We build handling cells for foundries and press shops. Castings, dies and car bodies of up to two tonnes are still moved there by crane and by hand, slowly and with people near the load. We need a six-axis industrial robot arm, bolted to the floor, that picks up such a load, lifts it, swings it round, turns it over and sets it down. A full-load lift comes about every two minutes. The air carries dust and the cells are washed down with water.

We will build 30 arms a year. Our trade is heavy machine building. We have no press dies or permanent moulds, and our deburring drum takes only small pieces, so the edges of large ones are finished by hand.

| Need | Target or limit |
|---|---|
| Payload | 2,000 kg |
| Centre of the load | up to 750 mm in front of the tool face and 400 mm off its axis |
| Reach, turning axis to wrist centre | 4,000 mm |
| Speeds | slewing 20°/s; the two lifting joints 12°/s; wrist 19, 19 and 40°/s |
| Slewing range | ±180° |
| Repeatability | ±0.3 mm |
| Supply | 400 V three-phase, 18.2 kVA |
| Height, parked with the forearm level | at most 4,300 mm |
| Floor area of the foot with its connectors | at most 2,000 x 2,000 mm |
| Mass | at most 12,500 kg |
| Protection | IP65, wrist IP67 |
| Tool connection | 200 mm pilot; sixteen M20 and two 20 mm dowels on a 400 mm circle |

# The design

**What two tonnes ask of each joint**

The load weighs 19.6 kN. Its centre can lie 1.49 m from the wrist centre: a 685 mm hand plus 750 mm, and 400 mm to the side. That gives 29.2 kN m on the wrist's roll (J4) and tilt (J5), and 7.8 kN m on the tool's rotation (J6). At full reach the load is 5.49 m from the slewing axis (J1) and tips the turret with 108 kN m.

I split the reach into 630 mm from J1 to the shoulder, a lower arm of 1,600 and a forearm of 1,751 with its axis 315 above the elbow. With the shoulder at 1,640 and a forearm radius of 322 at its flange, the parked height is 3,877 mm.

**Keeping the elbow's moment off the lower arm**

The obvious layout puts the elbow's drive at the elbow. The shoulder then carries the elbow's moment as well as its own. I estimate 79 kN m from the weights at the elbow, 86 from the forearm and load, and 11 from a 680 kg drive 1.6 m out. Even with 53 kN m of balancing, 123 remains against the 105 kN m that the largest reducer here allows.

So both lifting drives sit on the shoulder axis. The far one turns the lower arm (J2). The near one turns a crank (J3), which moves the forearm through a rod. Crank and elbow tail are 1,190 mm between pivots, the rod 1,600. The forearm's moment goes down the rod to the turret and bypasses J2. The price is a parallelogram that must not fold flat, so the controller keeps J3 minus J2 between -72° and 68°.

**Two ways of balancing**

J2 gets a gas balancer: 140 kN on a lever of 377 mm at full reach gives about 53 kN m and leaves some 26 for the drive. A counterweight for the same moment would need 3.4 t at 1.6 m and break the mass limit. J3 gets steel slabs on the crank's tail, about 640 kg at 1.6 m, or 10 kN m. With the crank's own weight they leave J3 about 71 kN m, or 55 with the load at the tool face. A gap between the slabs lets the rod through.

**Shoulder, crank and rod**

Each shoulder drive has a 380:1 cycloidal reducer behind a 3:1 spur stage, 1,140:1 in all. One 57 N m motor would give 65 kN m before losses, short of J3's 71. Two give 130, or about 104 after losses.

With the parallelogram at its limit, the rod pulls with 86 kN m / (1.19 m x sin 18°) = 234 kN. Its I-shaped section of about 7,800 mm² sees some 30 MPa. The pull tilts the crank against the lower arm, so a spherical roller bearing, 260 x 360 x 75, joins their hubs. The crank is a closed box that widens toward the rod, because the rod pulls beside it.

**Slewing**

J1 needs torque mainly to accelerate. The load alone is 60,000 kg m² at full reach, and 30 kN m accelerates that at 0.5 rad/s². A 30-tooth pinion in a 144-tooth ring turns the 7,000 N m of a small reducer into 33.6 kN m. At 30 kN m the teeth push with 74 kN, 267 mm below the reducer's output face. Hung on the reducer, the pinion would load it with 20 kN m of bending. It therefore has its own double-row taper bearing in the turret, and a splined stub brings only torque.

**Three shafts to the wrist**

Motors at the wrist would need cables that survive ±360° of J4, and would put 140 kg at the far end. Behind the elbow they help to balance the forearm. They drive three concentric shafts: tubes of 120 and 80 mm and a 35 mm bar. The 48 N m motors give J4 and J5 about 32 kN m through 890:1 at 75% efficiency, and J6 about 15 through 427:1.

The bar spans 2.06 m. Unsupported it would whirl near 1,000 rpm, and it runs at 2,840. Two intermediate bearings in O-rings cut the span to about 0.7 m. A jaw coupling takes up its offset from the motor.

At J5 the reducer drives the near arm of the hand, and a separable roller bearing carries the far arm. Its rollers float axially, so the reducer alone locates the hand.

**How the pieces are made**

The large links are ductile iron, sand-cast. At 30 a year, loose patterns and cores give hollow boxes with bosses and ribs in one piece, without permanent moulds. They ask for 1.5° of draft, walls of about 26 mm, 4 mm of stock on machined faces and ribs that feed heavy rings while they freeze. Spur gears other than the slew pinion are hobbed from 16MnCr5 and case-hardened. Pins and shafts are 42CrMo4, turned or sawn; the gear shafts and the balancer's pins are also ground. Flanges and slabs are flame-cut plate, milled on their seats. Where a milled face runs out in the cast skin, its edge is filed by hand before painting. The connector box is 4 mm sheet with a 10 mm front plate, laser-cut, bent and welded.

Reducers, motors with brakes and encoders, slewing ring, bearings, bevel sets, balancer, coupling and seals are bought.

**Cables and sealing**

Eight 20 mm cables leave the box at the rear of the base and rise through a 124 mm bore on the J1 axis, where they twist. Three go on through the lower arm's hub and up its far side to the wrist motors. Lip seals or sealed bearings close the arm's turning joints, and O-rings or gasket the covers.

**Assembly and service**

The turret goes onto the base with its slewing ring; pinion, J1 reducer and gear case follow from above. Cheeks and balancer come next, then lower arm and crank as one unit, held by the shoulder reducers from outside. The upper arm is built on the bench, hoisted on and pinned. Slabs, cables and box come last. Motors unscrew from outside, and plugs give access for grease. Six buttons release the brakes of one axis each. A freed axis can drop its load, so they aren't on the box but on a station that is bought with the arm and stands by the cell's fence, beyond the reach of arm and load but in sight of both. Its timer opens the brakes only in short pulses, whose length is to be set by trial. A cable joins it to the box's top socket.

**Check against the brief**

| Target | Verdict |
|---|---|
| Payload 2,000 kg | Drive torque met at J1, which only accelerates, and at J2 and J3 with 26 and 71 kN m of about 104; see the next line for J4 and J5. J6 needs 7.8 kN m of the 9 that its reducer allows; whether the rest can accelerate the load is still to be worked out. The load also tilts the main bearings of the J6 and J4 reducers with at least 19.6 kN x 0.79 m = 15.5 and 19.6 x 1.98 = 38.8 kN m, which their makers must confirm, or larger units go in. Fatigue of the castings, life of the rod's bearings and the slewing ring's capacity for the tipping moment are to be tested |
| Load centre | Missed by about 3% at J4 and J5: with the hand's own weight about 30.9 kN m against 30 allowed. Both joints need larger reducers, with a confirmed rating for this moment plus acceleration; they cost mass and room. The motors' 32 kN m is an estimate less than 4% above the need, and must be checked too |
| Reach 4,000 mm | Met, 4,001 mm. The parallelogram stops short of straight, so a forearm of 1,745 would reach only 3,995. With 1,751 the wrist centre is 1,779 from the elbow, and at 85° of J2 and 13° of J3 the reach is 630 + 1,600 x cos 5° + 1,779 x cos 2.8° = 4,001 |
| Speeds | Missed by J2 and J3 with a full load far out, where the supply slows them (see there). The rest is to be tested. The speeds need 2,280 to 2,840 rpm, but the motors' rated power and torque meet near 1,500, so full load at full speed is a short overload, to be proved at one lift every two minutes |
| Slewing ±180° | Met by the joint; to be tested for the cables, which twist by 180° within about 0.5 m |
| Repeatability ±0.3 mm | Missed at J1 if the load drifts within its play. Teeth (0.6 mm on a 432 radius) and spline allow 1.8 mrad, or 7 mm at full reach. Closer teeth and one-sided approach are to be tested, but neither keeps the load from drifting: J1 needs a brake between turret and base that drags while the arm creeps in, then holds it on that flank. Its force and its place are still to be checked. What J2 to J6 add is to be measured |
| Supply 18.2 kVA | Met at the cost of speed. J2 and J3 lifting together at full load and speed would take 97 kN m x 0.21 rad/s / 0.8 = 25.5 kW with the gears' losses, and J3 alone 71 x 0.21 / 0.8 = 18.6 kW. The controller adds up what all drives draw and slows the move to stay within 18.2 kVA. With an estimated 0.9 for the efficiency of motors and drives and 0.9 for the power factor, that leaves 14.7 kW at the motors' shafts: both together then lift at about 6.9°/s, J3 alone at about 9.5°/s. Full speed would take 25.5 / 0.81 = 31.5 kVA; whether the buyer can supply that or takes slower lifts hasn't been answered yet |
| Height | Met, 3,877 mm |
| Floor area | Met, 1,754 x 1,580 mm. Twelve M36 anchor bolts hold the foot; their pull in an emergency stop, and the floor that this needs, must be calculated |
| Mass | Met as drawn, 11,350 kg. The larger wrist reducers, J1 brake, stops and grease must fit into the 1,150 kg left, and are still to be weighed up |
| IP65 and IP67 | To be tested |
| Tool connection | Met: 200 mm pilot, sixteen M20 and two 20 mm dowel holes on a 400 mm circle |

Three more points stay open. Only J3 has buffers, and at one end of its travel only; everywhere else controller and brakes must stop the axes. J1, J2 and the other end of J3 need mechanical stops, and so does the parallelogram, which could otherwise fold and drop the load. J1's stop must swing a little, as a fixed one would take part of the ±180°. The places of these stops, and the energy of arm and load that they must take, are still to be worked out. The balancer's pins have neither seals nor grease holes; they need both, and their wear in dust is to be tested. Under the full wrist moment the far J5 bearing may tilt more than is usual for its type, which its supplier must confirm.

The model that follows doesn't have the larger wrist reducers, the J1 brake, the missing stops or the pins' seals and grease holes yet, and release waits for all of them, for the tests and for the open sums and answers.

design.py (build123d, millimetres) builds the pieces and their assembly, and ends with product, the parts list, where each made piece names the folder of its shop programs. Its other words: bodies: what moves as one, the first standing still; joins: how the copies of a body hold; joints: a tree, each at 0 in the pose drawn; loops: pins that close a linkage; couples: gears, screws, belts and cables; cables: drawn only; order: each copy with the way it comes from, and how far; show: about six seconds of the product at work; stands: false if it is held, hung or bolted down; mounted: what a wall, door or bench holds; yearly: how many are made in a year; spec: the ratings, loads, sizes and flows of such a product; drives: what moves each axis; tools: tool points with their payload; tolerances: datums, sizes and fits that matter, by piece. Part 1 of 5:

FILE: design.py
"""Six-axis heavy arm with a parallelogram elbow drive: 2,000 kg at 4,000 mm reach."""

import math
from bisect import bisect
from functools import cache
from itertools import accumulate
from typing import NamedTuple

from build123d import *


def polar(r, angle, centre=(0, 0)):
    return centre[0] + r * math.cos(math.radians(angle)), centre[1] + r * math.sin(math.radians(angle))


def ring(d, count, start=0, centre=(0, 0)):
    """Points of a bolt circle."""
    return [polar(d / 2, start + 360 * k / count, centre) for k in range(count)]


def paired(points):
    """The points and their images across the first axis."""
    return [(u, side * v) for side in (1, -1) for u, v in points]


def abreast(points):
    """The points and their images across the second axis."""
    return [(side * u, v) for side in (1, -1) for u, v in points]


def hub_of(d):
    """The bore of a hub that is shrunk onto a long shaft."""
    return d - HUB_GRIP[d > 50]


def seat_of(bearing):
    """The bore that grips a bearing or a seal."""
    return bearing[1] - SEAT_GRIP[bearing[1] > 100]


class Turned(NamedTuple):
    """A round piece along z from 0: steps of (diameter, where the step ends), outside and inside."""
    outside: list
    inside: list = []
    edge: float = 0.5  # chamfer of every outside corner

    @property
    def length(self):
        return self.outside[-1][1]


class Gear(NamedTuple):
    """A spur gear along z from 0: teeth as (from, to), the hub's diameter, the bore in steps, and what carries its torque."""
    module: float
    teeth: int
    face: tuple
    hub: float
    inside: list
    drive: str = "key"  # or "spline"; an idler has none


class Reducer(NamedTuple):
    """An RV unit along z toward its output, with the input side of its flange on z = 0."""
    flange: tuple  # diameter, thickness
    body: tuple  # diameter, length beyond the flange
    spigot: tuple  # diameter, length behind the flange
    output: float
    pilot: float  # of the output's face
    case_screws: tuple  # thread, circle, count
    output_screws: tuple  # thread, circle, count
    through: bool  # the output's screws pass through it from the input side
    shaft: tuple  # input: diameter, shoulder behind the flange, length of the seat; a hollow input has no length
    nose: tuple = ()  # diameter and length of a cone at the flange's front
    o_ring: tuple = ()  # bore and cord, in the input side of the flange
    splined: bool = False

    @property
    def face(self):
        return self.flange[1] + self.body[1] + OUTPUT_PROUD


class Motor(NamedTuple):
    """A servo motor along z toward its shaft, with its flange's face on z = 0."""
    square: float
    pilot: float
    circle: float
    shaft: tuple  # diameter, length
    lengths: tuple  # from the flange's face to the backs of flange, stator, brake and encoder
    plug: float  # from the flange's face
    o_ring: tuple  # bore and cord, in the flange's face


# ---- Axes
J2_X, J2_Z = 630, 1640
ARM, CRANK = 1600, 1190  # sides of the parallelogram
RISE, FOREARM, HAND = 315, 1751, 685  # elbow to J4, elbow to wrist centre, wrist centre to flange
J3_Z = J2_Z + ARM
J4_Z = J3_Z + RISE
WRIST_X = J2_X + FOREARM

# ---- Shop sizes
STOCK, DRAFT, WALL, LEAD_IN = 4, 1.5, 26, 1
EDGE_BREAK = 0.5  # of milled edges that a hand meets; where a milled face runs out in the cast skin, the fettler files it before painting
FEED_RIB = 48  # an inside rib that feeds a heavy ring from its riser while the casting freezes
BLEND, WIDE_BLEND = 6, 16  # where a rib or boss, and where a wall meets a casting
SLIP, WIDE_SLIP = 0.06, 0.3  # play of a pilot, doubled over 250 across, and of one over 400
GRIP, SEAT_GRIP = 0.02, (0.01, 0.04)  # interference on a shaft; of a bearing or seal in its bore, to 100 across and over
HUB_GRIP = (0.03, 0.06)  # what a shrunk hub adds to it, to 50 across and over
J4_CLOSURE, J5_CLOSURE = 0.06, 0.04  # a hollow shaft's bore closes by so much under a shrunk hub, so a bearing's seat there is ground that much larger
SQUEEZE, LIP = 0.22, 0.5  # of an O-ring's cord; how far a seal's lip is stretched by its shaft
BACKLASH = 0.05  # of the module, on each gear
PITCH = {3: 0.5, 4: 0.7, 6: 1, 8: 1.25, 10: 1.5, 12: 1.75, 16: 2, 20: 2.5, 24: 3}
CLEAR = {3: 3.2, 4: 4.5, 6: 6.6, 8: 9, 10: 11, 12: 13.5, 16: 17.5, 20: 22, 24: 26}  # ISO 273
HEAD = {3: 5.5, 4: 7, 6: 10, 8: 13, 10: 16, 12: 18, 16: 24, 20: 30, 24: 36}  # ISO 4762
HEX_KEY = {3: 2.5, 4: 3, 6: 5, 8: 6, 10: 8, 12: 10, 16: 14, 20: 17, 24: 19}
SPOT = {8: 15, 10: 18, 12: 20, 16: 26, 20: 33, 24: 40}
KEY, KEY_SEAT, KEY_HUB = (10, 8, 32), 5, 3.3  # DIN 6885 A
SPLINE = (8, 32, 38, 6)  # ISO 14: splines, inner and outer diameter, width
FLANK_PLAY = 0.1  # of a spline: d10 in a hardened H11 hub, centred on the inner diameter
DOWEL, PLATE_DOWEL, SIDE_ARM_DOWEL = (20, 50), (10, 30), (40, 80)  # ISO 2338
DIAMOND_LAND, DIAMOND_PLAY, DIAMOND_FLANK = 0.2, 0.04, 30  # a diamond pin beside a locating dowel takes up the scatter of their distance; its land is a share of its diameter

# ---- Bought units
OUTPUT_PROUD, OUTPUT_SPIGOT, OUTPUT_SUNK = 10, 8, 30
J1_UNIT = Reducer((336, 40), (284, 75), (230, 8), 260, 100, (12, 310, 12), (16, 230, 12), False, (38, 22, 38), o_ring=(260, 3), splined=True)
SHOULDER_UNIT = Reducer((820, 60), (700, 110), (640, 10), 600, 200, (20, 760, 48), (24, 510, 24), True, (38, 28, 38), o_ring=(680, 4), splined=True)
J4_UNIT = Reducer((550, 60), (460, 105), (440, 20), 400, 200, (16, 500, 24), (20, 330, 16), True, (120, 20, 0))
J5_UNIT = Reducer((550, 60), (460, 105), (440, 30), 400, 160, (16, 500, 24), (20, 290, 16), False, (38, 32, 66), o_ring=(455, 4))
J6_UNIT = Reducer((400, 155), (320, 5), (310, 12), 300, 160, (16, 356, 16), (20, 250, 12), False, (35, 14, 43), (330, 55), (320, 3))
J1_RATIO, SHOULDER_RATIO, J4_RATIO, J5_RATIO, J6_RATIO = 59, 380, 321, 257, 273
J6_GRIP = 84  # under the heads of the case's screws
BIG_MOTOR = Motor(210, 200, 235, (38, 80), (22, 290, 370, 430), 250, (203, 1.5))
WRIST_MOTOR = Motor(176, 114.3, 200, (35, 79), (20, 245, 310, 352), 187, (120, 2))
MOTOR_SPIGOT, MOTOR_SHOULDER, MOTOR_PLUG = 4, 6, (44, 40)
# bearings and seals: bore, outside, width
GEAR_BEARING, CRANK_BEARING, ELBOW_BEARING = (35, 72, 17), (260, 360, 75), (200, 310, 70)
J4_SHAFT_BEARING, J5_SHAFT_BEARING, J5_NEST_BEARING, J6_NEST_BEARING = (120, 165, 22), (80, 125, 22), (80, 100, 10), (35, 62, 14)
TILT_BEARING, STEADY_BEARING, PINION_BEARING = (100, 180, 46), (35, 55, 10), (140, 210, 104)
TAPER_ROLLER_BEARING_BORE = 80  # bore
TAPER_ROLLER_BEARING_OD = 140  # outside diameter
TAPER_ROLLER_BEARING_T = 28.25  # width in all, back to back
TAPER_ROLLER_BEARING_B = 26  # width of the inner ring
TAPER_ROLLER_BEARING_CW = 22  # width of the outer ring
TAPER_ROLLER_BEARING_RI = 2.5  # inner ring: corner radius at the back, smallest
TAPER_ROLLER_BEARING_RO = 2.0  # outer ring: corner radius at the back, smallest
TAPER_ROLLER_BEARING_ROLLER = 14.1  # roller diameter, middle
TAPER_ROLLER_BEARING_N = 21  # rollers
TAPER_ROLLER_BEARING_ANGLE = 15.996  # outer raceway from the axis
TAPER_ROLLER_BEARING_LEAN = 14.195  # roller axis from the shaft's axis
TAPER_ROLLER_BEARING_APEX = -202.961  # height where the cones meet
TAPER_ROLLER_BEARING_S = 224.28  # from there to the roller's middle
ROD_BEARING = (TAPER_ROLLER_BEARING_BORE, TAPER_ROLLER_BEARING_OD, TAPER_ROLLER_BEARING_T)  # 30216
CRANK_RACE = 340  # the sphere in the outer ring, which lets crank and lower arm tilt against each other under the rod's pull
TILT_RACE, TILT_ROLLER = 119, (22, 32)  # the inner ring's raceway, which passes the cartridge's bore and the seal; a roller's diameter and length
PINION_CUP, PINION_NUT, NUT_SLOT = 82, (130, 2, 165, 28), (12, 5)  # width of the double cup; thread, pitch, diameter and height of the lock nut; width and depth of its slots
CIRCLIP, CIRCLIP_LUG, CIRCLIP_GROOVE = (3, 9, 9.8), (7, 9.6, 3.5), (96.5, 3.15)  # DIN 471 for 100: thickness, width and gap; a lug's width, height and hole; the groove's diameter and width
COUPLING_HUB, JAWS, JAW_GAP = Turned([(55, 50)], [(35.04, 50)]), 4, 18  # jaw coupling size 24; F7: a hub slides on its shaft, with a key and a set screw
SPIDER, SPIDER_PIP, COUPLING_SHIM = (27, 14), (3, 1.5), Turned([(45, 1)], [(35.3, 1)], 0)  # bore and width; diameter and height of its spacing pips; DIN 988, bore D12
TUBE_SEAL, ELBOW_SEAL, ROD_SEAL, DRUM_SEAL, TILT_SEAL = (140, 170, 15), (230, 310, 18), (100, 140, 12), (390, 430, 20), (120, 180, 15)
J5_BEVELS, J6_BEVELS = (5, 28, 35, 128), (4, 20, 25, 85)  # module, teeth of pinion and wheel, apex to the hub's back
BEVEL_TOE = 0.72  # of the way from the apex to the heel
PLUG, GREASE_PLUG = (20, 1.5, 14), (16, 1.5, 10)  # DIN 908 and DIN 906: thread, pitch, length
PLUG_BOSS, PLUG_WAY = 46, (16, 72)  # diameter and depth of the way through the wall under a plug
CABLE, GLAND = 20, (32, 1.5, 15)  # the gland's thread, pitch and length
CLIP_BORE, CLIP_WALL, CLIP_WIDE, CLIP_SCREW, CLIP_SEAT = 45, 3, 18, 34, 90  # a P-clip round three cables
CLIP_HIGH = CLIP_BORE / 2 + CLIP_WALL
BUFFER = (100, 150, 16, 30)  # diameter, height, stud and its length

# ---- Base
SOLE = [(830, -470, 60), (830, 470, 60), (500, 790, 60), (-500, 790, 60), (-830, 470, 60), (-830, -470, 60), (-500, -790, 60), (500, -790, 60)]
SOLE_UNDER, SOLE_TOP, BASE_TOP, BASE_FLANGE = 10, 52, 410, 365
FOOT = [(190, 560, 30), (560, 190, 30), (812, 190, 30), (812, 462, 50), (492, 772, 50), (190, 772, 30)]
BASE_SKIN = [(0, 40), (692, 40), (612, 300), (610, 355, 10), (542, 355, 8), (540, BASE_TOP + STOCK), (446, BASE_TOP + STOCK), (440, 385, 10), (104, 385, 10), (100, BASE_TOP + STOCK), (0, BASE_TOP + STOCK)]
BASE_ROOM = [(0, -80), (660, -80), (660, SOLE_TOP), (584, 292, 20), (516, 325, 10), (516, BASE_FLANGE - STOCK, 6), (62, BASE_FLANGE - STOCK), (62, 470), (0, 470)]
WINDOW_TOP, POST = 296, 22
SIDE_WINDOWS = [[(-135, SOLE_TOP), (-POST, SOLE_TOP), (-POST, WINDOW_TOP, 12), (-120, WINDOW_TOP, 12)], [(POST, SOLE_TOP), (205, SOLE_TOP), (175, WINDOW_TOP, 12), (POST, WINDOW_TOP, 12)]]
FRONT_WINDOW, FRONT_WINDOW_WIDE = [(544, SOLE_TOP), (720, SOLE_TOP), (700, WINDOW_TOP), (457, WINDOW_TOP, 12)], 455
REAR_WINDOW, REAR_WINDOW_WIDE = [(-720, SOLE_TOP), (-520, SOLE_TOP), (-520, WINDOW_TOP - 20), (-700, WINDOW_TOP - 20)], 185
FRONT_POST = [(612, SOLE_UNDER + 6), (700, SOLE_UNDER + 6), (620, 330), (515, 330)]
BASE_LUG, BASE_GUSSET = (640, 826, 165), (600, 760, 280)  # from, to, top
ANCHORS = paired(abreast([(740, 330), (600, 570), (350, 700)]))  # for M36 anchor bolts
ANCHOR_HOLE, ANCHOR_SPOT = 39, 70
PILOT_FLOOR, TUBE_SPIGOT, TUBE_COLLAR, COLLAR_SCREWS = 400, 30, 12, ring(168, 4, 45)
CABLE_TUBE = Turned([(TUBE_SEAL[0] - SLIP, TUBE_SPIGOT), (190, TUBE_SPIGOT + TUBE_COLLAR), (TUBE_SEAL[0] + GRIP, 480)], [(124, 480)], 2)

# ---- Connector box
SHEET, BEND, BOX_HALF, BOX_REAR, BOX_TOP, BOX_FLOOR_END = 4, 4, 200, -890, 583, -700
BOX_STEP, BOX_LEDGE, BOX_FRONT, BOX_SKIRT = -768, 390, -670, 270
BOX_EAR = (-825, -705, 245)
BOX_SIDE = [(-923, 20, 4), (-835, 20, 4), (-835, SOLE_TOP + SHEET, 2), (-665, SOLE_TOP + SHEET, 2), (-597, BOX_SKIRT, 4), (BOX_FRONT, BOX_SKIRT, 2), (BOX_FRONT, BOX_LEDGE, 8), (BOX_STEP, BOX_LEDGE, 4),
            (BOX_STEP, BOX_TOP, 8), (BOX_REAR, BOX_TOP, 8), (BOX_REAR, 495, 2), (-923, 495, 4)]
BOX_FEET, EARTH_AT = paired([(-800, 226), (-730, 226)]), (-760, 0)
EARTH_LUG = (12.5, 2, 6.8, 21)  # width and thickness of its palm, diameter and end of its barrel
PANEL, PANEL_Z, BOX_WINDOW = (350, 420), 290, (300, 370)
GASKET, GASKET_FITTED = 3, 2
PANEL_SCREWS = paired(abreast([(163, 198), (163, 66)]))
SOCKETS, SOCKET_CUTOUT, SOCKET_SCREWS, SOCKET_FLANGE = [(0, v) for v in (-150, -85, -20)], (112, 35), paired(abreast([(65, 16)])), (140, 43, 5)  # size 24B bulkhead housing
SOCKET_HIGH, SOCKET_DEEP = 28, 22
ENTRY_THICK, ENTRY_Y = 10, (55, 112)  # the front plate, whose glands seal and grip the eight motor cables
ENTRIES = abreast([(y, PANEL_Z + v) for y in ENTRY_Y for _, v in SOCKETS[:2]])
BOARD, BOARD_AT, BOARD_SCREWS, STANDOFF = (160, 90, 1.6), 75, paired(abreast([(44, 39)])), (4.2, 12)
BOARD_PEGS = [(-48.75, 24), (45.4, 23), (62.4, 23)]  # of the fuse holder and the cell holder
BOARD_ROW = 34  # of the plugs, from the middle

# ---- J1
SLEW_D, SLEW_RACE, SLEW_LIP, SLEW_HIGH, SLEW_STEP = 1180, 1056, 920, 90, 12
SLEW_MODULE, SLEW_TEETH, PINION_TEETH, SLEW_FACE = 6, 144, 30, 120
SLEW_INNER, SLEW_OUTER = ring(970, 24), ring(1126, 24, 7.5)
SLEW_TOP = BASE_TOP + SLEW_STEP + SLEW_HIGH
DRUM_FOOT, DECK_UNDER, DECK, DECK_R = 400, 786, 826, 735
TURRET_SKIN = [(0, DRUM_FOOT), (613, DRUM_FOOT, 4), (621, DECK_UNDER), (0, DECK_UNDER)]
TURRET_ROOM = [(0, 330), (598, 330), (598, SLEW_TOP - 20, 3), (SLEW_D / 2 - STOCK, SLEW_TOP - 20), (SLEW_D / 2 - STOCK, SLEW_TOP - STOCK), (535, SLEW_TOP - STOCK), (535, 556, 6), (572, 560, 12), (575, DECK_UNDER, 14), (76, DECK_UNDER), (76, 890), (0, 890)]  # the drum's wall backs the ribs' feet
DECK_EAR = (-625, 480, 65)  # carries the balancer's bracket
RIBS, RIB_FOOT, RIB = 16, 650, 36
RIB_SIDE = [(580, 590), (610, 590), (624, RIB_FOOT, 20), (DECK_R, RIB_FOOT), (DECK_R, DECK_UNDER), (580, DECK_UNDER)]  # a rib's foot runs out into the drum in a radius
INNER_RIBS, INNER_RIB = (0, 90, 180, 284), (24, 690)
DRUM_FEEDS, DRUM_FEED_R = 12, 560  # feed ribs from the deck down to the ring for the slewing screws
J1_ANGLE, J1_TRAIN = 246, 226  # where the pinion stands, and where the gear train runs from it
J1_AT = polar(SLEW_MODULE * (SLEW_TEETH - PINION_TEETH) / 2, J1_ANGLE)
J1_FLANGE = DECK + J1_UNIT.flange[1]
# the slew pinion runs in a bearing of its own, in a well under the deck; a splined stub on the reducer's output turns it and leaves the tooth load to that bearing
PINION_FOOT, PINION_SHOULDER = BASE_TOP + 4, SLEW_FACE + 8
PINION_NUT_AT = PINION_SHOULDER + PINION_BEARING[2]
PINION_LONG = PINION_NUT_AT + PINION_NUT[3] + 2
STUB_MODULE, STUB_TEETH, STUB_FACE, STUB_AT, STUB_FLANGE = 3, 32, 50, 170, 30  # an involute spline; it begins so far above the pinion's foot, between the bearing's rows
STUB_LONG, STUB_ROOM = J1_FLANGE - J1_UNIT.face - PINION_FOOT - STUB_AT, STUB_MODULE * (STUB_TEETH + 2) + 4
SLEW_PINION = Turned([(SLEW_MODULE * (PINION_TEETH + 2), SLEW_FACE), (160, PINION_SHOULDER), (PINION_BEARING[0] + 1.5 * GRIP, PINION_NUT_AT - 2), (PINION_NUT[0] - 3, PINION_NUT_AT + 5), (PINION_NUT[0], PINION_LONG)],
                     [(STUB_ROOM, STUB_AT), (STUB_MODULE * (STUB_TEETH - 1.6), STUB_AT + STUB_FACE), (STUB_ROOM, PINION_LONG)], 1)  # its seat is m6
PINION_STUB = Turned([(STUB_MODULE * (STUB_TEETH + 2), STUB_FACE), (86, STUB_LONG - STUB_FLANGE), (270, STUB_LONG)], [(0, STUB_LONG - 10), (J1_UNIT.pilot, STUB_LONG)], 1)
CUP_SEAT, CUP_PLAY = PINION_FOOT + PINION_SHOULDER + (PINION_BEARING[2] - PINION_CUP) / 2, 0.3  # the cup is pressed in down to the lip, and the retainer lies this far above it
WELL_FOOT, WELL_FLOOR, WELL_LIP, WELL_R = CUP_SEAT - 10, CUP_SEAT + PINION_CUP + CUP_PLAY, 200, 174  # the pinion's teeth pass the lip
WELL_SKIN = [(0, WELL_FOOT), (132, WELL_FOOT, 6), (134, 580, 20), (WELL_R, 628, 20), (WELL_R, DECK_UNDER, 12), (WELL_R + 16, DECK_UNDER), (WELL_R + 16, DECK), (0, DECK)]
WELL_ROOM = [(0, BASE_TOP), (WELL_LIP / 2 - STOCK, BASE_TOP), (WELL_LIP / 2 - STOCK, CUP_SEAT + STOCK), (PINION_BEARING[1] / 2 - STOCK, CUP_SEAT + STOCK), (PINION_BEARING[1] / 2 - STOCK, WELL_FLOOR + STOCK),
             (150, WELL_FLOOR + STOCK, 10), (150, DECK_UNDER, 6), (0, DECK_UNDER)]
RETAINER_RECESS, RETAINER_SCREWS = 272, ring(238, 8)
RETAINER = Turned([(RETAINER_RECESS - WIDE_SLIP, 10)], [(WELL_LIP, 10)])
WHEEL = Gear(4, 60, (20, 60), 70, [(SPLINE[1], 40), (190, 60)], "spline")
IDLER = Gear(4, 50, (0, 40), 0, [(seat_of(GEAR_BEARING), GEAR_BEARING[2]), (62, 40 - GEAR_BEARING[2]), (seat_of(GEAR_BEARING), 40)], "")
SHOULDER_PINION, J1_MOTOR_PINION = Gear(4, 20, (36, 76), 60, [(38, 76)]), Gear(4, 20, (146, 186), 60, [(38, 186)])
IDLER_SPIGOT, IDLER_COLLAR = 8, 22
IDLER_PIN = Turned([(30 - SLIP / 2, IDLER_SPIGOT), (45, IDLER_SPIGOT + IDLER_COLLAR), (GEAR_BEARING[0] + GRIP / 2, IDLER_SPIGOT + IDLER_COLLAR + 40)], [(CLEAR[12], IDLER_SPIGOT + IDLER_COLLAR + 40)])
END_WASHER = Turned([(46, 8)], [(CLEAR[12], 8)])
J1_IDLER_X = WHEEL.module * (WHEEL.teeth + IDLER.teeth) / 2
J1_MOTOR_X = J1_IDLER_X + WHEEL.module * (IDLER.teeth + J1_MOTOR_PINION.teeth) / 2
CASE_FLOOR, CASE_RIM, LID_TOP, J1_MOTOR_Z = 886, 971, 987, 1100
IDLER_BOSS = 46  # under the floor; it keeps the hole of the idler's screw blind
CASE_ENDS, CASE_WALL = [(0, 0, 198), (J1_MOTOR_X, 0, 112)], 26
LID_SCREWS = paired([polar(184, 165), polar(184, 110), (90, 168), (215, 137)])
PEDESTAL = [(0, CASE_RIM), (97, CASE_RIM), (97, 1052, 12), (110, 1076), (0, 1076)]
PEDESTAL_BORE, PEDESTAL_FLANGE = 148, (226, 1072)
DECK_CLIP = (340, 0)
LID_PLUGS, DECK_PLUG = [(-120, 0), (190, 70)], polar(SLEW_MODULE * SLEW_TEETH / 2, 168)  # to grease the gear case and the slewing ring's teeth
BUFFERS = [(-585, -130), (-585, -260)]  # the counterweight lands on them one degree past the range of J3

# ---- Shoulder
CHEEK_IN, CHEEK_OUT, CHEEK_TOE, CHEEK_R, CHEEK_REAR, CHEEK_SOLE = 430, 600, 130, 458, 68, 866
CHEEK_SIDE = [(CHEEK_REAR, DECK - STOCK), (700, DECK - STOCK), (694, 940, 150), (850, 1200, 300), (1010, 1375), (J2_X, J2_Z), (240, 1575), (CHEEK_REAR, 1575, 16)]
CHEEK_ROOM = [(100, CHEEK_SOLE, 10), (666, CHEEK_SOLE, 10), (662, 950, 150), (826, 1222, 300), (960, 1370), (J2_X, J2_Z), (240, 1545), (100, 1545, 50)]
CHEEK_BOWL = [(700, DECK - STOCK), (700, 925, 20), (870, 1005, 150), (1200, 1330), (1300, 1700)]  # radii about J1
CHEEK_BOWL_ROOM = [(658, CHEEK_SOLE, 20), (658, 952, 50), (846, 1040, 150), (1175, 1345), (1270, 1700)]  # the wall grows toward the foot, where the rod's pull twists the cheek most
CHEEK_WELL_R = 679  # of the pocket for the outer screws, about J1
CHEEK_FOOT = [(CHEEK_TOE, DECK - STOCK), (720, DECK - STOCK), (720, 925), (CHEEK_IN + 2, 925), (CHEEK_IN + 2, 1300), (CHEEK_IN - 6, 1150, 200), (CHEEK_TOE, 935, 20)]
CHEEK_POCKET, POCKET_DEEP = [(126, 1040, 40), (375, 1040, 50), (385, 1170, 30), (200, 1372, 45), (126, 1372, 30)], 9
CHEEK_LUGS = [[(165, 1878, 10), (205, 1560), (330, 1560), (330, 1878)], [(1000, 1370), (1108, 1500, 20), (1080, 1640), (950, 1640)]]
GLANDS, GLAND_SEAT = [(J2_X - 60, 1150), (J2_X + 60, 1150)], CHEEK_OUT - 3  # the motors' cables come out here
CHEEK_SCREWS, CHEEK_OUTER_SCREWS, CHEEK_DOWELS = [(140, 385), (230, 385), (320, 385), (410, 385), (140, 270), (280, 270), (420, 270), (520, 190)], [(124, 638), (172, 636)], [(210, 180), (490, 290)]
UNIT_SEAT = CHEEK_OUT - SHOULDER_UNIT.flange[1]
HUB_FACE = CHEEK_OUT - SHOULDER_UNIT.face
COVER_FLANGE, COVER_HIGH = 30, 130
COVER_PLUGS = ring(520, 2, 90)  # flush, to fill and to drain
COVER_SKIN = [(0, -STOCK), (412, -STOCK), (411, 20), (398, COVER_FLANGE + STOCK), (353, COVER_FLANGE + STOCK, 5), (349, COVER_HIGH + STOCK, 34), (0, COVER_HIGH + STOCK)]
COVER_ROOM = [(0, -50), (SHOULDER_UNIT.spigot[0] / 2 - STOCK, -50), (SHOULDER_UNIT.spigot[0] / 2 - STOCK, 14), (312, 102, 20), (0, 102)]
MOTOR_SPAN = WHEEL.module * (WHEEL.teeth + SHOULDER_PINION.teeth) / 2

# ---- Balancer for J2
TRUNNION_R, LUG_R, BALANCER_TILT, BALANCER_Y = 1325, 385, 5, 345
TRUNNION, LUG = polar(TRUNNION_R, 180 + BALANCER_TILT, (J2_X, J2_Z)), polar(LUG_R, 180 + BALANCER_TILT)
BALANCER_D, BALANCER_TAIL, BALANCER_NOSE, BALANCER_ROD, BALANCER_EYE = 250, 350, 660, 70, (124, 46)
PISTON = (200, 150, 200, 620)  # diameter, from, to, and the end of its stroke
BOTTLES, BOTTLE = [(590, -250), (600, -330)], (78, 220)  # nitrogen bottles under the cylinder
BRACKET_NEAR, BRACKET_FAR, BRACKET_WALL, BRACKET_SOLE, BRACKET_END = 160, 530, 40, 866, 50
BRACKET_REAR = [(-826, 1662, 130), (-826, 1130, 120), (-680, 836, 20), (-680, DECK - STOCK)]
BRACKET_EAR = [(-605, DECK - STOCK), (-605, 1130, 200), (-545, 1260, 200), (-545, 1662, 130)]
BRACKET_WEB = [(BRACKET_END, DECK - STOCK), (BRACKET_END, 1500, 60), (-560, 1662, 130)]
BRACKET_PLATE = (-646, -612, 940, 1260, 12)  # closes the upright to a box, which drains under it
GUSSET_TOE, GUSSET_THICK = -160, 30  # braces the near ear against the balancer's pull
BRACKET_GUSSET = [(-630, BRACKET_SOLE - 10), (GUSSET_TOE, BRACKET_SOLE - 10), (GUSSET_TOE, BRACKET_SOLE + 10), (-330, 960, 200), (-570, 1360), (-630, 1360)]
BRACKET_ROOM = [(-655, BRACKET_SOLE, 12), (GUSSET_TOE + 40, BRACKET_SOLE), (GUSSET_TOE + 40, 940), (-480, 1400), (-480, 1740), (-900, 1740), (-900, 1280), (-792, 1280, 10), (-792, 1140, 90)]
BRACKET_SCREWS = [(-560, 330), (-560, 420), (-400, 250), (-380, 410), (-200, 250), (-200, 420), (-50, 250), (-50, 420)]
PIN_D, PIN_FLANGE, PIN_SCREWS = 70, 12, ring(96, 4, 45)
BALANCER_PIN = Turned([(120, PIN_FLANGE), (PIN_D - SLIP / 2, 107)], edge=1)
LUG_GAP, LUG_THICK = BALANCER_ROD + 2, 37  # the rod's eye lies between two lugs of the lower arm
LUG_Y, LUG_FAR = (BALANCER_Y + side * (LUG_GAP / 2 + LUG_THICK) for side in (-1, 1))
LUG_PIN = Turned([BALANCER_PIN.outside[0], (PIN_D - SLIP / 2, PIN_FLANGE + LUG_FAR - LUG_Y - 1)], edge=1)

# ---- Lower arm, about J2
HUB_R, HUB_FLANGE_R, HUB_NEAR, HUB_PLATE = 280, 300, 260, 45
HUB_SEAT, HUB_BOSS_R, HUB_LIP = CRANK_BEARING[2] - HUB_NEAR, 204, 12  # a boss inside the hub carries the crank's bearing all round
ARM_ROWS = [(120, 255, -200, 215, 5), (300, 255, -155, 208, 5), (480, 255, -130, 190, 5), (800, 255, -127, 180, 5), (1200, 255, -127, 180, 5), (1370, 255, -138, 180, 5), (1520, 255, -168, 190, 5)]  # height, half width, rear, front, fullness
BOSS_R, FORK_IN, FORK_OUT = 240, 175, 310
CROTCH = [(-260, 380), (60, ARM - 255, 40), (300, ARM - 255), (300, ARM + 300), (-260, ARM + 300)]
CROTCH_WALL = [(-232, 380), (78, ARM - 283, 12), (300, ARM - 283), (300, ARM - 255), (60, ARM - 255, 40), (-260, 380)]
ARM_INLET, ARM_OUTLET = ((0, 150), 110), ((30, 690), 100)  # cable windows in the hub and in the far wall
ARM_CLIPS, ARM_CLIP_SEAT = [(30, 900), (30, 1150)], 249
ARM_PAD, ARM_PAD_SCREWS = -246, [(-18, 500), (99, 500)]  # the screws of the rating plate, which is left off
ELBOW_HALF, ELBOW_SEAT = 165, 90
ELBOW_END_SCREWS, ELBOW_CAP_SCREWS = ring(180, 8), ring(268, 8, 22.5)
ELBOW_INNER = ELBOW_HALF - ELBOW_SEAT + ELBOW_BEARING[2]
ELBOW_SHAFT = Turned([(ELBOW_SEAL[0] - SLIP, FORK_OUT - ELBOW_INNER), (ELBOW_BEARING[0] - GRIP / 2, 2 * FORK_OUT)], [(160, 2 * FORK_OUT)], 1)  # its length sets the bearings' preload
ELBOW_CAP = Turned([(296, 18), (ELBOW_SEAL[0] - SLIP, 18 + FORK_OUT - ELBOW_INNER)], [(0, 18), (ELBOW_BEARING[0] + 0.1, 18 + FORK_OUT - ELBOW_INNER)], 1)

# ---- Crank, counterweight and rod, about J2
CRANK_IN, CRANK_END, CRANK_UNDER, CRANK_TOP, CRANK_WALL, TAIL_R = 271, -1380, -170, 288, 34, 1830
CRANK_SIDE = [(-160, -250), (-160, 252), (-300, 172, 200), (-790, 172, 500), (-1130, CRANK_TOP, 500), (CRANK_END - STOCK, CRANK_TOP), (CRANK_END - STOCK, CRANK_UNDER), (-300, CRANK_UNDER, 200)]  # it flares into the hub behind the cheek
CRANK_ROOM = [(-100, CRANK_UNDER + CRANK_WALL), (-100, 138), (-796, 138, 500), (-1136, CRANK_TOP - CRANK_WALL, 500), (CRANK_END + 42, CRANK_TOP - CRANK_WALL, 12), (CRANK_END + 42, CRANK_UNDER + CRANK_WALL, 12)]
CRANK_HEAD = [(-1030, CRANK_UNDER + 2, 40), (-1030, 100, 150), (-1200, CRANK_TOP - 2, 100), (CRANK_END - STOCK, CRANK_TOP - 2), (CRANK_END - STOCK, CRANK_UNDER + 2)]
CRANK_SLOT = [(-1440, -30), (CRANK_END + 42, -30, 10), (CRANK_END + 42, -126, 20), (-980, -126), (-980, 350), (-1440, 350)]
# the rod pulls beside the crank's box, which therefore widens from the hub to the near ear in a haunch under the lower arm's sweep
HAUNCH_START, HAUNCH_CREST, HAUNCH_END, HAUNCH_TOP = -HUB_FLANGE_R, CRANK_HEAD[0][0], -1100, 150
HAUNCH = [(HAUNCH_START, CRANK_UNDER + 3), (HAUNCH_START, -40), (-770, HAUNCH_TOP, 300), (HAUNCH_END, HAUNCH_TOP), (HAUNCH_END, CRANK_UNDER + 3)]
HAUNCH_ROOM = [(HAUNCH_START, CRANK_UNDER + CRANK_WALL), (HAUNCH_START, -77), (-777, HAUNCH_TOP - CRANK_WALL, 266), (HAUNCH_END, HAUNCH_TOP - CRANK_WALL), (HAUNCH_END, CRANK_UNDER + CRANK_WALL)]
CRANK_WINDOWS, CRANK_WINDOW = [(x, -50) for x in (-600, -750, -900)], 80  # the crank is a closed box; these carry its core
EAR_IN, EAR_OUT, CRANK_WELL = 62, 112, 170
NEAR_SLAB, FAR_SLAB = 120, 50
SLABS = [*((k * NEAR_SLAB - HUB_FACE, NEAR_SLAB) for k in range(3)), (EAR_IN, FAR_SLAB)]
SLAB_SCREWS, SLAB_SEAT = (-85, 200), -1740
ROD_DEEP, ROD_HALF, ROD_EYE_R, ROD_EYE_HALF, ROD_SEAT, ROD_WEB = 75, 48, 106, 55, 41, 13
ROD_INNER = ROD_EYE_HALF - ROD_SEAT + ROD_BEARING[2]
PIN_END_SCREWS, SLEEVE_SCREWS, CAP_SCREWS = ring(46, 4), ring(120, 4, 45), ring(194, 4, 45)
ROD_PIN = Turned([(ROD_SEAL[0] - SLIP, EAR_OUT - ROD_INNER - 1), (ROD_BEARING[0] - GRIP / 2, 2 * EAR_OUT - 1)], edge=1)  # its length sets the bearings' preload; the fitter faces pin or sleeve to the measured stack
PIN_SLEEVE = Turned([(140, 14), (ROD_SEAL[0] - SLIP, 14 + EAR_OUT - ROD_INNER)], [(0, 14), (ROD_BEARING[0] + 0.1, 14 + EAR_OUT - ROD_INNER)], 1)
PIVOT_CAP, CAP_SUNK = Turned([(220, 14)], edge=2), 8.5

# ---- Elbow housing, about the elbow
HOUSING_REAR, HOUSING_FRONT, HOUSING_UNDER, BULKHEAD = -530, 360, -125, (-401, -367)
HOUSING_ROWS = [(HOUSING_REAR + STOCK, 222, -200, 258, 5), (-250, 224, -212, 258, 4.5), (0, 225, -222, 256, 3.2), (200, 226, -226, 232, 2.3), (HOUSING_FRONT + STOCK, 226, -226, 226, 2)]  # x, half width, under and over J4, fullness
FLANK = [(-CRANK - 122, HOUSING_UNDER, 118), (-120, HOUSING_UNDER), (130, -130, 60), (250, 130), (100, 300), (-480, 390), (-615, 385, 25), (-745, 168, 170), (-CRANK - 122, 110, 112)]
FLANK_KNEE, BAY_FLOOR = 210, 95
CHAMBER_UNDER, CHAMBER_REAR = RISE + HOUSING_ROWS[0][2] - 2, HOUSING_REAR + 34  # the floor of the gear chamber is cored to one wall
FLANK_ROOM = [(-CRANK + 100, HOUSING_UNDER + WALL), (100, HOUSING_UNDER + WALL), (205, 130), (90, 260), (-330, 260), (-330, CHAMBER_UNDER), (CHAMBER_REAR, CHAMBER_UNDER, 12), (CHAMBER_REAR, BAY_FLOOR - WALL, 12),
              (-CRANK + 100, BAY_FLOOR - WALL)]
FLANK_ROWS = [(-CRANK - 140, EAR_OUT - 2, EAR_OUT - 2), (-1040, EAR_OUT - 2, EAR_OUT - 2), (-780, 136, 216), (300, 136, 216)]  # x, half widths at the underside and above the knee
RELIEF = [(-575, HOUSING_UNDER - 15), (-575, -300), (300, -300), (262, 262, 255), (-105, 262, 200)]
RELIEF_ROOM = [(-615, HOUSING_UNDER - 15), (-615, -300), (330, -300), (288, 288, 280), (-115, 288, 225)]
RELIEF_HALF, ELBOW_HUB_R, TAIL_BOSS_R = 128, 195, 118
SLOT_END = -650  # a wall here shuts the forearm's inside off from the rod's slot
ROD_SLOT = [(-CRANK - 180, -190), (SLOT_END, -190), (SLOT_END, HOUSING_UNDER + WALL + 4), (-CRANK + 124, HOUSING_UNDER + WALL + 4), (-CRANK + 124, 180), (-CRANK - 180, 180)]
HOUSING_PLUGS = [((-335, 0), 286), ((-193, 0), 286), ((290, 0), 262)]  # inspection holes: where, and height over J4
HOUSING_CLIPS, HOUSING_CLIP_SEAT = [(-200, RISE + 40), (-330, RISE + 40)], 217
WRIST_WHEEL_TEETH, WRIST_PINION_TEETH, WRIST_MODULE = 97, 35, 3
WRIST_SPAN = WRIST_MODULE * (WRIST_WHEEL_TEETH + WRIST_PINION_TEETH) / 2
WRIST_MOTOR_ANGLE = 63
J4_MOTOR_AT, J5_MOTOR_AT = polar(WRIST_SPAN, WRIST_MOTOR_ANGLE), polar(WRIST_SPAN, 180 - WRIST_MOTOR_ANGLE)
WRIST_MOTORS = [J4_MOTOR_AT, J5_MOTOR_AT, (0, 0)]
PLATE, PLATE_THICK, PLATE_GRIP = [(0, 0, 186), (146, 232, 40), (-146, 232, 40)], 30, 19
CHAMBER = [(0, 0, 154), (*J4_MOTOR_AT, 61), (*J5_MOTOR_AT, 61)]
PLATE_DRAIN, PLATE_FILLER = (60, -125), (0, PLATE_THICK / 2)  # the filler is in the far edge
PLATE_SCREWS = abreast([(90, 254), (170, 176), (170, 30), (148, -84), (70, -155)])
PLATE_DOWELS = [(0, -170), (0, 254)]  # they centre the motors on the shafts
MOTOR_FACE = HOUSING_REAR - PLATE_THICK
J5_PINION, J4_PINION = Gear(WRIST_MODULE, WRIST_PINION_TEETH, (40, 75), 56, [(35, 75)]), Gear(WRIST_MODULE, WRIST_PINION_TEETH, (83, 118), 56, [(35, 118)])
# the wheels' hubs lie on the bearings in front of them, and carry the shafts' weight when the forearm points down
J5_WHEEL, J4_WHEEL = Gear(WRIST_MODULE, WRIST_WHEEL_TEETH, (0, 35), 92, [(hub_of(80), J4_PINION.face[0] - J5_PINION.face[0])]), Gear(WRIST_MODULE, WRIST_WHEEL_TEETH, (0, 35), 138, [(hub_of(120), 70)])
J5_WHEEL_X, J4_WHEEL_X = (MOTOR_FACE + MOTOR_SHOULDER + pinion.face[0] for pinion in (J5_PINION, J4_PINION))
SET_SCREW, SET_SCREW_AT = (6, 8), (0, COUPLING_HUB.length / 2)
STEADY_RING, STEADY_AT = (52, 5), (250, 950)  # two bearings in O-rings keep the J6 shaft from whirling
STEADY_SLEEVE = Turned([(60.6, 16), (STEADY_RING[0] + 1, 23), (60.6, 30)], [(seat_of(STEADY_BEARING), STEADY_BEARING[2]), (46, 30)])

# ---- Forearm, along J4 from the elbow
TUBE_FLANGE, TUBE_BAND, TUBE_END, SPIGOT = 410, 790, 840, 8
TUBE_PILOT, DRUM_PILOT = 260, 560
TUBE_SCREWS, DRUM_SCREWS = ring(330, 20, 9), ring(608, 24, 7.5)
TUBE_SKIN = [(0, HOUSING_FRONT - SPIGOT - STOCK), (TUBE_PILOT / 2 + STOCK, HOUSING_FRONT - SPIGOT - STOCK), (TUBE_PILOT / 2 + STOCK, HOUSING_FRONT - STOCK), (218, HOUSING_FRONT - STOCK), (218, 595, 60), (286, 710, 40), (286, TUBE_BAND - 2),
             (322, TUBE_BAND - 2), (322, TUBE_END + STOCK), (DRUM_PILOT / 2 + STOCK, TUBE_END + STOCK), (DRUM_PILOT / 2 + STOCK, TUBE_END + SPIGOT + STOCK), (0, TUBE_END + SPIGOT + STOCK)]
TUBE_ROOM = [(0, 280), (116, 280), (116, TUBE_FLANGE - 16), (140, TUBE_FLANGE + STOCK), (196, TUBE_FLANGE + STOCK, 6), (196, 602, 80), (264, 716, 20), (264, 920), (0, 920)]
DRUM_END, DRUM_SEAL_SUNK = 1321, 8
WRIST_REAR = -545  # from the wrist centre
J4_FLANGE = FOREARM + WRIST_REAR - J4_UNIT.face
DRUM_STEP = J4_FLANGE + J4_UNIT.flange[1]
DRUM_SKIN = [(0, TUBE_END - STOCK), (320, TUBE_END - STOCK), (320, 1146, 14), (288, 1156, 10), (236, 1300, 60), (236, DRUM_END + STOCK), (0, DRUM_END + STOCK)]
DRUM_ROOM = [(0, 770), (DRUM_PILOT / 2 - STOCK, 770), (DRUM_PILOT / 2 - STOCK, 858), (283, 862), (283, 895), (298, 915, 10), (298, DRUM_STEP - STOCK, 8), (J4_UNIT.body[0] / 2 - STOCK, DRUM_STEP - STOCK), (J4_UNIT.body[0] / 2 - STOCK, DRUM_STEP + 18), (235, DRUM_STEP + 22),
             (235, DRUM_STEP + 42), (266, DRUM_STEP + 46, 8), (236, 1215), (204, 1275), (204, 1380), (0, 1380)]
TUBE_PLUGS, DRUM_PLUGS = [((712, 0), 306)], [((1165, 0), 312), ((1250, 0), 280)]
# the three shafts lie one in another and begin at J4_WHEEL_X, J5_WHEEL_X and J6_SHAFT_X
INPUT_DEEP, BEVEL_SEAT_END = 55, 42
J6_SHAFT_X = MOTOR_FACE + WRIST_MOTOR.shaft[1] + JAW_GAP  # a jaw coupling takes up the offset from its motor; the shim keeps its hub off the bearing's outer ring
J6_REAR_BEARING = J6_SHAFT_X + COUPLING_HUB.length + COUPLING_SHIM.length
J4_LONG, J5_LONG, J6_LONG = J4_FLANGE + INPUT_DEEP - J4_WHEEL_X, FOREARM - J6_BEVELS[3] - J5_WHEEL_X, FOREARM - BEVEL_SEAT_END - J6_SHAFT_X
J4_SHAFT = Turned([(120 + GRIP, J4_LONG)], [(seat_of(J5_NEST_BEARING) + J4_CLOSURE, J5_NEST_BEARING[2]), (99, J4_LONG - J5_NEST_BEARING[2]), (seat_of(J5_NEST_BEARING), J4_LONG)], 0)
J5_MOUTH = (62.1, 80)  # diameter and depth; the rear bearing of the J6 shaft passes here, under the shrunk wheel
J5_SHAFT = Turned([(80 + GRIP, J5_LONG)],
                  [J5_MOUTH, (seat_of(J6_NEST_BEARING), J6_REAR_BEARING + J6_NEST_BEARING[2] - J5_WHEEL_X), (61, J5_LONG - J6_NEST_BEARING[2]), (seat_of(J6_NEST_BEARING) + J5_CLOSURE, J5_LONG)], 0)
J6_SHAFT = Turned([(35 + GRIP, J6_LONG)], edge=0)
J4_KEYS, J5_KEYS, J6_KEYS = (35, J4_LONG - 36), (18, J5_LONG - 22), (22, J6_LONG - 22)

# ---- Wrist, about its centre
HEAD_R, HEAD_NEAR, HEAD_FAR, NECK_R, COLLAR_END = 275, -160, 200, 150, -430
NECK_SKIN = [(0, WRIST_REAR - STOCK), (DRUM_SEAL[0] / 2 + STOCK, WRIST_REAR - STOCK), (DRUM_SEAL[0] / 2 + STOCK, COLLAR_END - 6), (NECK_R, COLLAR_END, 14), (NECK_R, -100), (0, -100)]
NECK_ROOM = [(0, WRIST_REAR - 70), (90, WRIST_REAR - 70), (90, WRIST_REAR + 42), (172, WRIST_REAR + 42, 10), (172, COLLAR_END - 30, 8), (126, COLLAR_END - 24, 20), (126, -275, 15), (66, -240, 15), (54, -160), (54, -100), (0, -100)]
NECK_BOSS = [(0, -290), (152, -290), (150, -258), (94, -226, 15), (90, -J5_BEVELS[3] + STOCK), (0, -J5_BEVELS[3] + STOCK)]
HEAD_SKIN = [(0, HEAD_NEAR - STOCK), (HEAD_R, HEAD_NEAR - STOCK), (HEAD_R, 118, 50), (135, HEAD_FAR + STOCK, 10), (0, HEAD_FAR + STOCK)]
HEAD_ROOM = [(0, -230), (J5_UNIT.spigot[0] / 2 - STOCK, -230), (J5_UNIT.spigot[0] / 2 - STOCK, -124), (251, -120, 10), (251, 104, 26), (130, 172, 10), (116, 105), (78, 105), (78, 116), (TILT_BEARING[1] / 2 - STOCK, 116), (TILT_BEARING[1] / 2 - STOCK, 270), (0, 270)]
TILT_SEAT = 120
WINDOW_X, WINDOW_D, WINDOW_SCREWS = 240, 170, ring(196, 6, 30)
WINDOW_PAD = 280  # inside the head; it leaves a wall round the recess of the cover

WINDOW_PLUGS, SIDE_PLUGS, BEAM_PLUG = ring(110, 2, 90), paired([(94, 80)]), ((345, -105), 199.5)  # to grease the wrist's three gear cases
WINDOW_COVER = Turned([(220, 10), (WINDOW_D - 0.1, 16)], edge=1)
ARM_R, ARM_HALF, BEAM_REAR, BEAM_R = 215, 205, 285, 470
TILT_NEAR, TILT_FAR, TILT_FLOOR, TILT_RIM = HEAD_NEAR - J5_UNIT.face, 210, 245, 341
J6_FLANGE = HAND - 40 - J6_UNIT.face
SIDE_GEAR = Gear(4, 44, (16, 56), 48, [(35, 56)])
SIDE_SPAN = SIDE_GEAR.module * (SIDE_GEAR.teeth + IDLER.teeth) / 2
SIDE_CASE = [(0, 0, 146), (2 * SIDE_SPAN, 0, 136)]
SIDE_ROOM = [(0, 0, 118), (2 * SIDE_SPAN, 0, 108)]
SIDE_COVER_THICK = 10
SIDE_COVER_SCREWS = paired([polar(131, 157), polar(131, 105), (120, 128), (256, 124), polar(121, 75, (2 * SIDE_SPAN, 0)), polar(121, 25, (2 * SIDE_SPAN, 0))])
CARTRIDGE_FLANGE, CARTRIDGE_SCREWS = 16, ring(146, 6, 30)
CARTRIDGE_TOP = TILT_FLOOR + CARTRIDGE_FLANGE
CARTRIDGE_LONG = CARTRIDGE_TOP - J6_BEVELS[3]
# the tilt bearing's inner ring is shrunk onto an m6 seat between a shoulder and a circlip, and slides into its rollers with the cartridge
CARTRIDGE_PILOT, CARTRIDGE_GROOVE = TILT_SEAL[0], CARTRIDGE_TOP - TILT_SEAT
CARTRIDGE = Turned([(168, CARTRIDGE_FLANGE), (CARTRIDGE_PILOT - SLIP, CARTRIDGE_GROOVE - TILT_BEARING[2]), (TILT_BEARING[0] + GRIP, CARTRIDGE_LONG)],
                   [(seat_of(GEAR_BEARING), GEAR_BEARING[2]), (62, CARTRIDGE_LONG - GEAR_BEARING[2]), (seat_of(GEAR_BEARING), CARTRIDGE_LONG)], 1)
CROSS_SHAFT = Turned([(GEAR_BEARING[0] + GRIP, CARTRIDGE_TOP + SIDE_GEAR.face[1] - BEVEL_SEAT_END)], edge=0)  # the end washer seats on it, so that the screw does not load the bearings
CROSS_KEYS = (22, CROSS_SHAFT.length - 26)
SIDE_IDLER_SEAT = CARTRIDGE_TOP + SIDE_GEAR.face[0] - IDLER_COLLAR
SIDE_ARM_THICK, SIDE_ARM_STEP, SIDE_ARM_END, SIDE_ARM_LOW, SIDE_ARM_RING = 54, 398, 458, 32, (360, 224, 22)
SIDE_ARM_SCREWS, SIDE_ARM_DOWELS = [polar(428, 7 * k) for k in range(-3, 4)], paired([(335, 140)])  # two round dowels carry the torque of J5 with the screws
DOWEL_POSITION, DOWEL_PLAY = 0.04, 0.06  # of their holes; the side arm's are larger, and slide over the bought m6 pins
DOWEL_PAD = (90, 52)  # diameter and height of a pad inside the beam that keeps a dowel's hole blind
FLANGE_D, FLANGE_THICK, FLANGE_PILOT, FLANGE_BORE = 470, 40, (200, 12), 100  # laid out like ISO 9409-1, with an H7 pilot and M20 on a circle of 400
FLANGE_SCREWS, FLANGE_DOWELS = ring(400, 16, 11.25), ring(400, 2, 90)
FLANGE_RIM, FLANGE_HUB, FLANGE_GRIP = 30, 320, 19


# ---- Sketches. Points on a face are (y, z) on X faces, (x, z) on Y faces and (x, y) on Z faces.
WAYS = {"+X": (1, 0, 0), "-X": (-1, 0, 0), "+Y": (0, 1, 0), "-Y": (0, -1, 0), "+Z": (0, 0, 1), "-Z": (0, 0, -1)}
SKETCH_PLANES = {"X": Plane.YZ, "Y": Plane.XZ, "Z": Plane.XY}


def point(way, level, at=(0, 0)):
    return Vector(*{"X": (level, at[0], at[1]), "Y": (at[0], level, at[1]), "Z": (at[0], at[1], level)}[way[-1]])


def put(way, level, at=(0, 0), spin=0):
    """The place of a round piece whose z points this way, and whose x points to the angle spin of the sketch."""
    return Plane(point(way, level, at), point(way, 0, polar(1, spin)), WAYS[way]).location


def axis(way, at=(0, 0)):
    return Axis(point(way, 0, at), WAYS["+" + way[-1]])


def across(side):
    """The way out of the near side (-1) or the far side (1)."""
    return "+Y" if side > 0 else "-Y"


def outline(corners):
    """A polygon; a third number rounds that corner."""
    spots = [Vector(*c[:2]) for c in corners]
    turns = []
    for k, corner in enumerate(corners):
        here = spots[k]
        back, on_ = (spots[k - 1] - here).normalized(), (spots[(k + 1) % len(spots)] - here).normalized()
        if len(corner) < 3:
            turns.append((here, None, here))
            continue
        half = math.radians(back.get_angle(on_)) / 2
        leg = corner[2] / math.tan(half)
        turns.append((here + back * leg, here + (back + on_).normalized() * (corner[2] / math.sin(half) - corner[2]), here + on_ * leg))
    edges = []
    for (start, middle, end), following in zip(turns, turns[1:] + turns[:1]):
        if middle is not None:
            edges.append(Edge.make_three_point_arc(start, middle, end))
        edges.append(Edge.make_line(end, following[0]))
    return Face(Wire(edges))


def belt(circles, grow=0):
    """The outline that a belt takes round circles (u, v, radius), given anticlockwise."""
    circles = [(u, v, r + grow) for u, v, r in circles]
    pairs = list(zip(circles, circles[1:] + circles[:1]))
    normals = [math.degrees(math.atan2(b[1] - a[1], b[0] - a[0]) - math.acos((a[2] - b[2]) / math.dist(a[:2], b[:2]))) for a, b in pairs]
    edges = []
    for k, (a, b) in enumerate(pairs):
        sweep = (normals[k] - normals[k - 1]) % 360
        edges.append(Edge.make_three_point_arc(*(polar(a[2], normals[k - 1] + sweep * part, a) for part in (0, 0.5, 1))))
        edges.append(Edge.make_line(polar(a[2], normals[k], a), polar(b[2], normals[k], b)))
    return Face(Wire(edges))


def disc(d, at=(0, 0)):
    return Face(Wire.make_circle(d / 2, Plane((*at, 0))))


def oblong(u0, u1, v0, v1, r=0):
    return outline([(u, v, r) if r else (u, v) for u, v in ((u0, v0), (u1, v0), (u1, v1), (u0, v1))])


def centred(size, at=(0, 0), r=0):
    return oblong(at[0] - size[0] / 2, at[0] + size[0] / 2, at[1] - size[1] / 2, at[1] + size[1] / 2, r)


def on(way, level, sketch):
    """The sketch laid at that level, to be extruded this way."""
    face = sketch.moved(Pos(point(way, level)) * SKETCH_PLANES[way[-1]].location)
    return face if face.normal_at().dot(Vector(WAYS[way])) > 0 else -face


def half(way, corners, at=(0, 0)):
    """A half section of (radius, level) points, to be revolved about axis(way, at)."""
    radial, along = SKETCH_PLANES[way[-1]].x_dir, Vector(WAYS["+" + way[-1]])
    return outline(corners).moved(Plane(point(way, 0, at), radial, radial.cross(along)).location)


def contour(steps, edge, inside=False):
    """(radius, z) along one side of a stepped round piece, with its outside corners chamfered."""
    sign, points, start = -1 if inside else 1, [], 0
    for k, (d, end) in enumerate(steps):
        for z, neighbour, inward in ((start, k - 1, 1), (end, k + 1, -1)):
            proud = d > 0 and edge and (not 0 <= neighbour < len(steps) or sign * (d - steps[neighbour][0]) > 2 * edge)
            points += [(d / 2 - sign * edge, z), (d / 2, z + inward * edge)][::inward] if proud else [(d / 2, z)]
        start = end
    return points


def lathed(piece):
    """The half section of a Turned piece."""
    inside = contour(piece.inside, piece.edge, True) if piece.inside else [(0, 0), (0, piece.length)]
    return half("Z", contour(piece.outside, piece.edge) + inside[::-1])


def toothed(module, teeth, thin, addendum=1.0, dedendum=1.25):
    """Involute teeth of 20 degrees with a tooth on +x, and the root that a hob's rounded nose leaves; thin is taken off each tooth."""
    pitch, nose, pressure, step = module * teeth / 2, 0.2 * module, math.radians(20), 360 / teeth
    tip, deep, thick = pitch + addendum * module, dedendum * module - nose, math.pi * module / 2 - thin
    land = (math.pi * module - thick) / 2 - deep * math.tan(pressure) - nose / math.cos(pressure)

    def root(t):
        out, rolled = pitch - deep - nose * math.cos(t), deep * math.tan(t)
        side = rolled + nose * math.sin(t)
        return math.hypot(out, side), step / 2 - math.degrees(math.atan2(side, out) - (rolled - land) / pitch)

    def flank(r):
        involute = [math.tan(a) - a for a in (pressure, math.acos(min(1, pitch * math.cos(pressure) / r)))]
        return r, math.degrees(thick / (2 * pitch) + involute[0] - involute[1])

    low = [root(math.radians(t)) for t in (0, 25, 45, 60, 70)]
    high = [low[-1], *(flank(low[-1][0] + (tip - low[-1][0]) * k / 5) for k in range(1, 6))]
    curves = [Edge.make_spline([Vector(*polar(r, side * angle)) for r, angle in curve]) for curve in (low, high) for side in (-1, 1)]
    crest = Edge.make_three_point_arc(*(polar(tip, side * high[-1][1]) for side in (-1, 0, 1)))
    floor = Edge.make_three_point_arc(*(polar(low[0][0], angle) for angle in (low[0][1], step / 2, step - low[0][1])))
    return Face(Wire([edge.rotate(Axis.Z, k * step) for k in range(teeth) for edge in (*curves, crest, floor)]))


def in_mesh(spin, teeth, mate_teeth, toward):
    """The spin of a gear that stands in this direction from one of that spin."""
    return toward + 180 + 180 / mate_teeth + (toward - spin) * teeth / mate_teeth


def section(x, y0, y1, z0, z1, fullness):
    """A full, rounded outline across x, widest on z = 0, from where both halves lean in by the draft."""
    y, wide, edges = (y0 + y1) / 2, (y1 - y0) / 2, []
    for high in (z1, z0):
        lean = math.tan(math.radians(DRAFT)) * abs(high)
        turns = [k * math.pi / 400 for k in range(401)]
        rise = [abs(math.sin(t)) ** (2 / fullness) if 0 < k < 400 else 0 for k, t in enumerate(turns)]
        fine = [Vector(x, y + (wide - lean * r) * math.copysign(abs(math.cos(t)) ** (2 / fullness), math.cos(t)), high * r) for t, r in zip(turns, rise)]
        run = [0, *accumulate((b - a).length for a, b in zip(fine, fine[1:]))]
        spots = [(bisect(run, s := run[-1] * k / 12) - 1, s) for k in range(1, 12)]
        points = [fine[0], *(fine[i] + (fine[i + 1] - fine[i]) * ((s - run[i]) / (run[i + 1] - run[i])) for i, s in spots), fine[-1]]
        ways = [Vector(0, -lean, way * high).normalized() * (run[-1] / 12) for way in (1, -1)]
        edges.append(Edge.make_spline(points, ways, parameters=list(range(13)), scale=False))
    return Face(Wire(edges))


def sections(rows, plane, wall=0, count=12):
    """Sections at even steps along a smooth run through rows of (x, y0, y1, z0, z1, fullness), a wall further in."""
    rates = [[(v - u) / (b[0] - a[0]) for u, v in zip(a, b)] for a, b in zip(rows, rows[1:])]
    slopes = [rates[0], *([2 * p * q / (p + q) if p * q > 0 else 0 for p, q in zip(a, b)] for a, b in zip(rates, rates[1:])), rates[-1]]
    faces = []
    for i in range(count):
        x = rows[0][0] + (rows[-1][0] - rows[0][0]) * i / (count - 1)
        k = min(bisect([row[0] for row in rows], x), len(rows) - 1) - 1
        h = rows[k + 1][0] - rows[k][0]
        t = (x - rows[k][0]) / h
        r = [(1 + 2 * t) * (1 - t) ** 2 * a + t * (1 - t) ** 2 * h * p + t * t * (3 - 2 * t) * b + t * t * (t - 1) * h * q for a, b, p, q in zip(rows[k], rows[k + 1], slopes[k], slopes[k + 1])]
        faces.append(section(x, r[1] + wall, r[2] - wall, r[3] + wall, r[4] - wall, r[5]).moved(plane.location))
    return faces


# ---- Machined features. Each is cut from the side `way`; the machines' programs are written from the same lists.
class Flat(NamedTuple):
    """A face at that level, cleared inside a convex outline."""
    name: str
    way: str
    level: float
    outline: Face
    rise: float = STOCK + 1

    def shapes(self):
        return [Solid.extrude(on(self.way, self.level, self.outline), Vector(WAYS[self.way]) * self.rise)]


class Round(NamedTuple):
    """A round face, bore or spot face with its floor at that level. keep leaves a spigot; a fit is finished, a fine one with the boring head, and gets a lead-in."""
    name: str
    way: str
    level: float
    d: float
    rise: float = STOCK + 1
    points: list = [(0, 0)]
    keep: float = 0
    fit: bool = False
    fine: bool = False

    def shapes(self):
        r, k, top = self.d / 2, self.keep / 2, self.rise
        outer = [(r, top - LEAD_IN), (r + LEAD_IN, top), (r + LEAD_IN, top + 0.5), (k, top + 0.5)] if self.fit and not k else [(r, top)]
        inner = [(k - LEAD_IN, top), (k, top - LEAD_IN)] if self.fit and k else [] if self.fit else [(k, top)]
        shape = Solid.revolve(half("Z", [(k, 0), (r, 0), *outer, *inner]), 360, Axis.Z)
        return [shape.moved(put(self.way, self.level, at)) for at in self.points]


class Broken(NamedTuple):
    """The broken edge of a round boss, or of a hollow's mouth, in the face at that level."""
    name: str
    way: str
    level: float
    d: float
    hollow: bool = False
    points: list = [(0, 0)]

    def shapes(self):
        r, inward = self.d / 2, EDGE_BREAK * (1 if self.hollow else -1)
        shape = Solid.revolve(half("Z", [(r - inward, -2 * EDGE_BREAK), (r + 2 * inward, EDGE_BREAK), (r - inward, EDGE_BREAK)]), 360, Axis.Z)
        return [shape.moved(put(self.way, self.level, at)) for at in self.points]
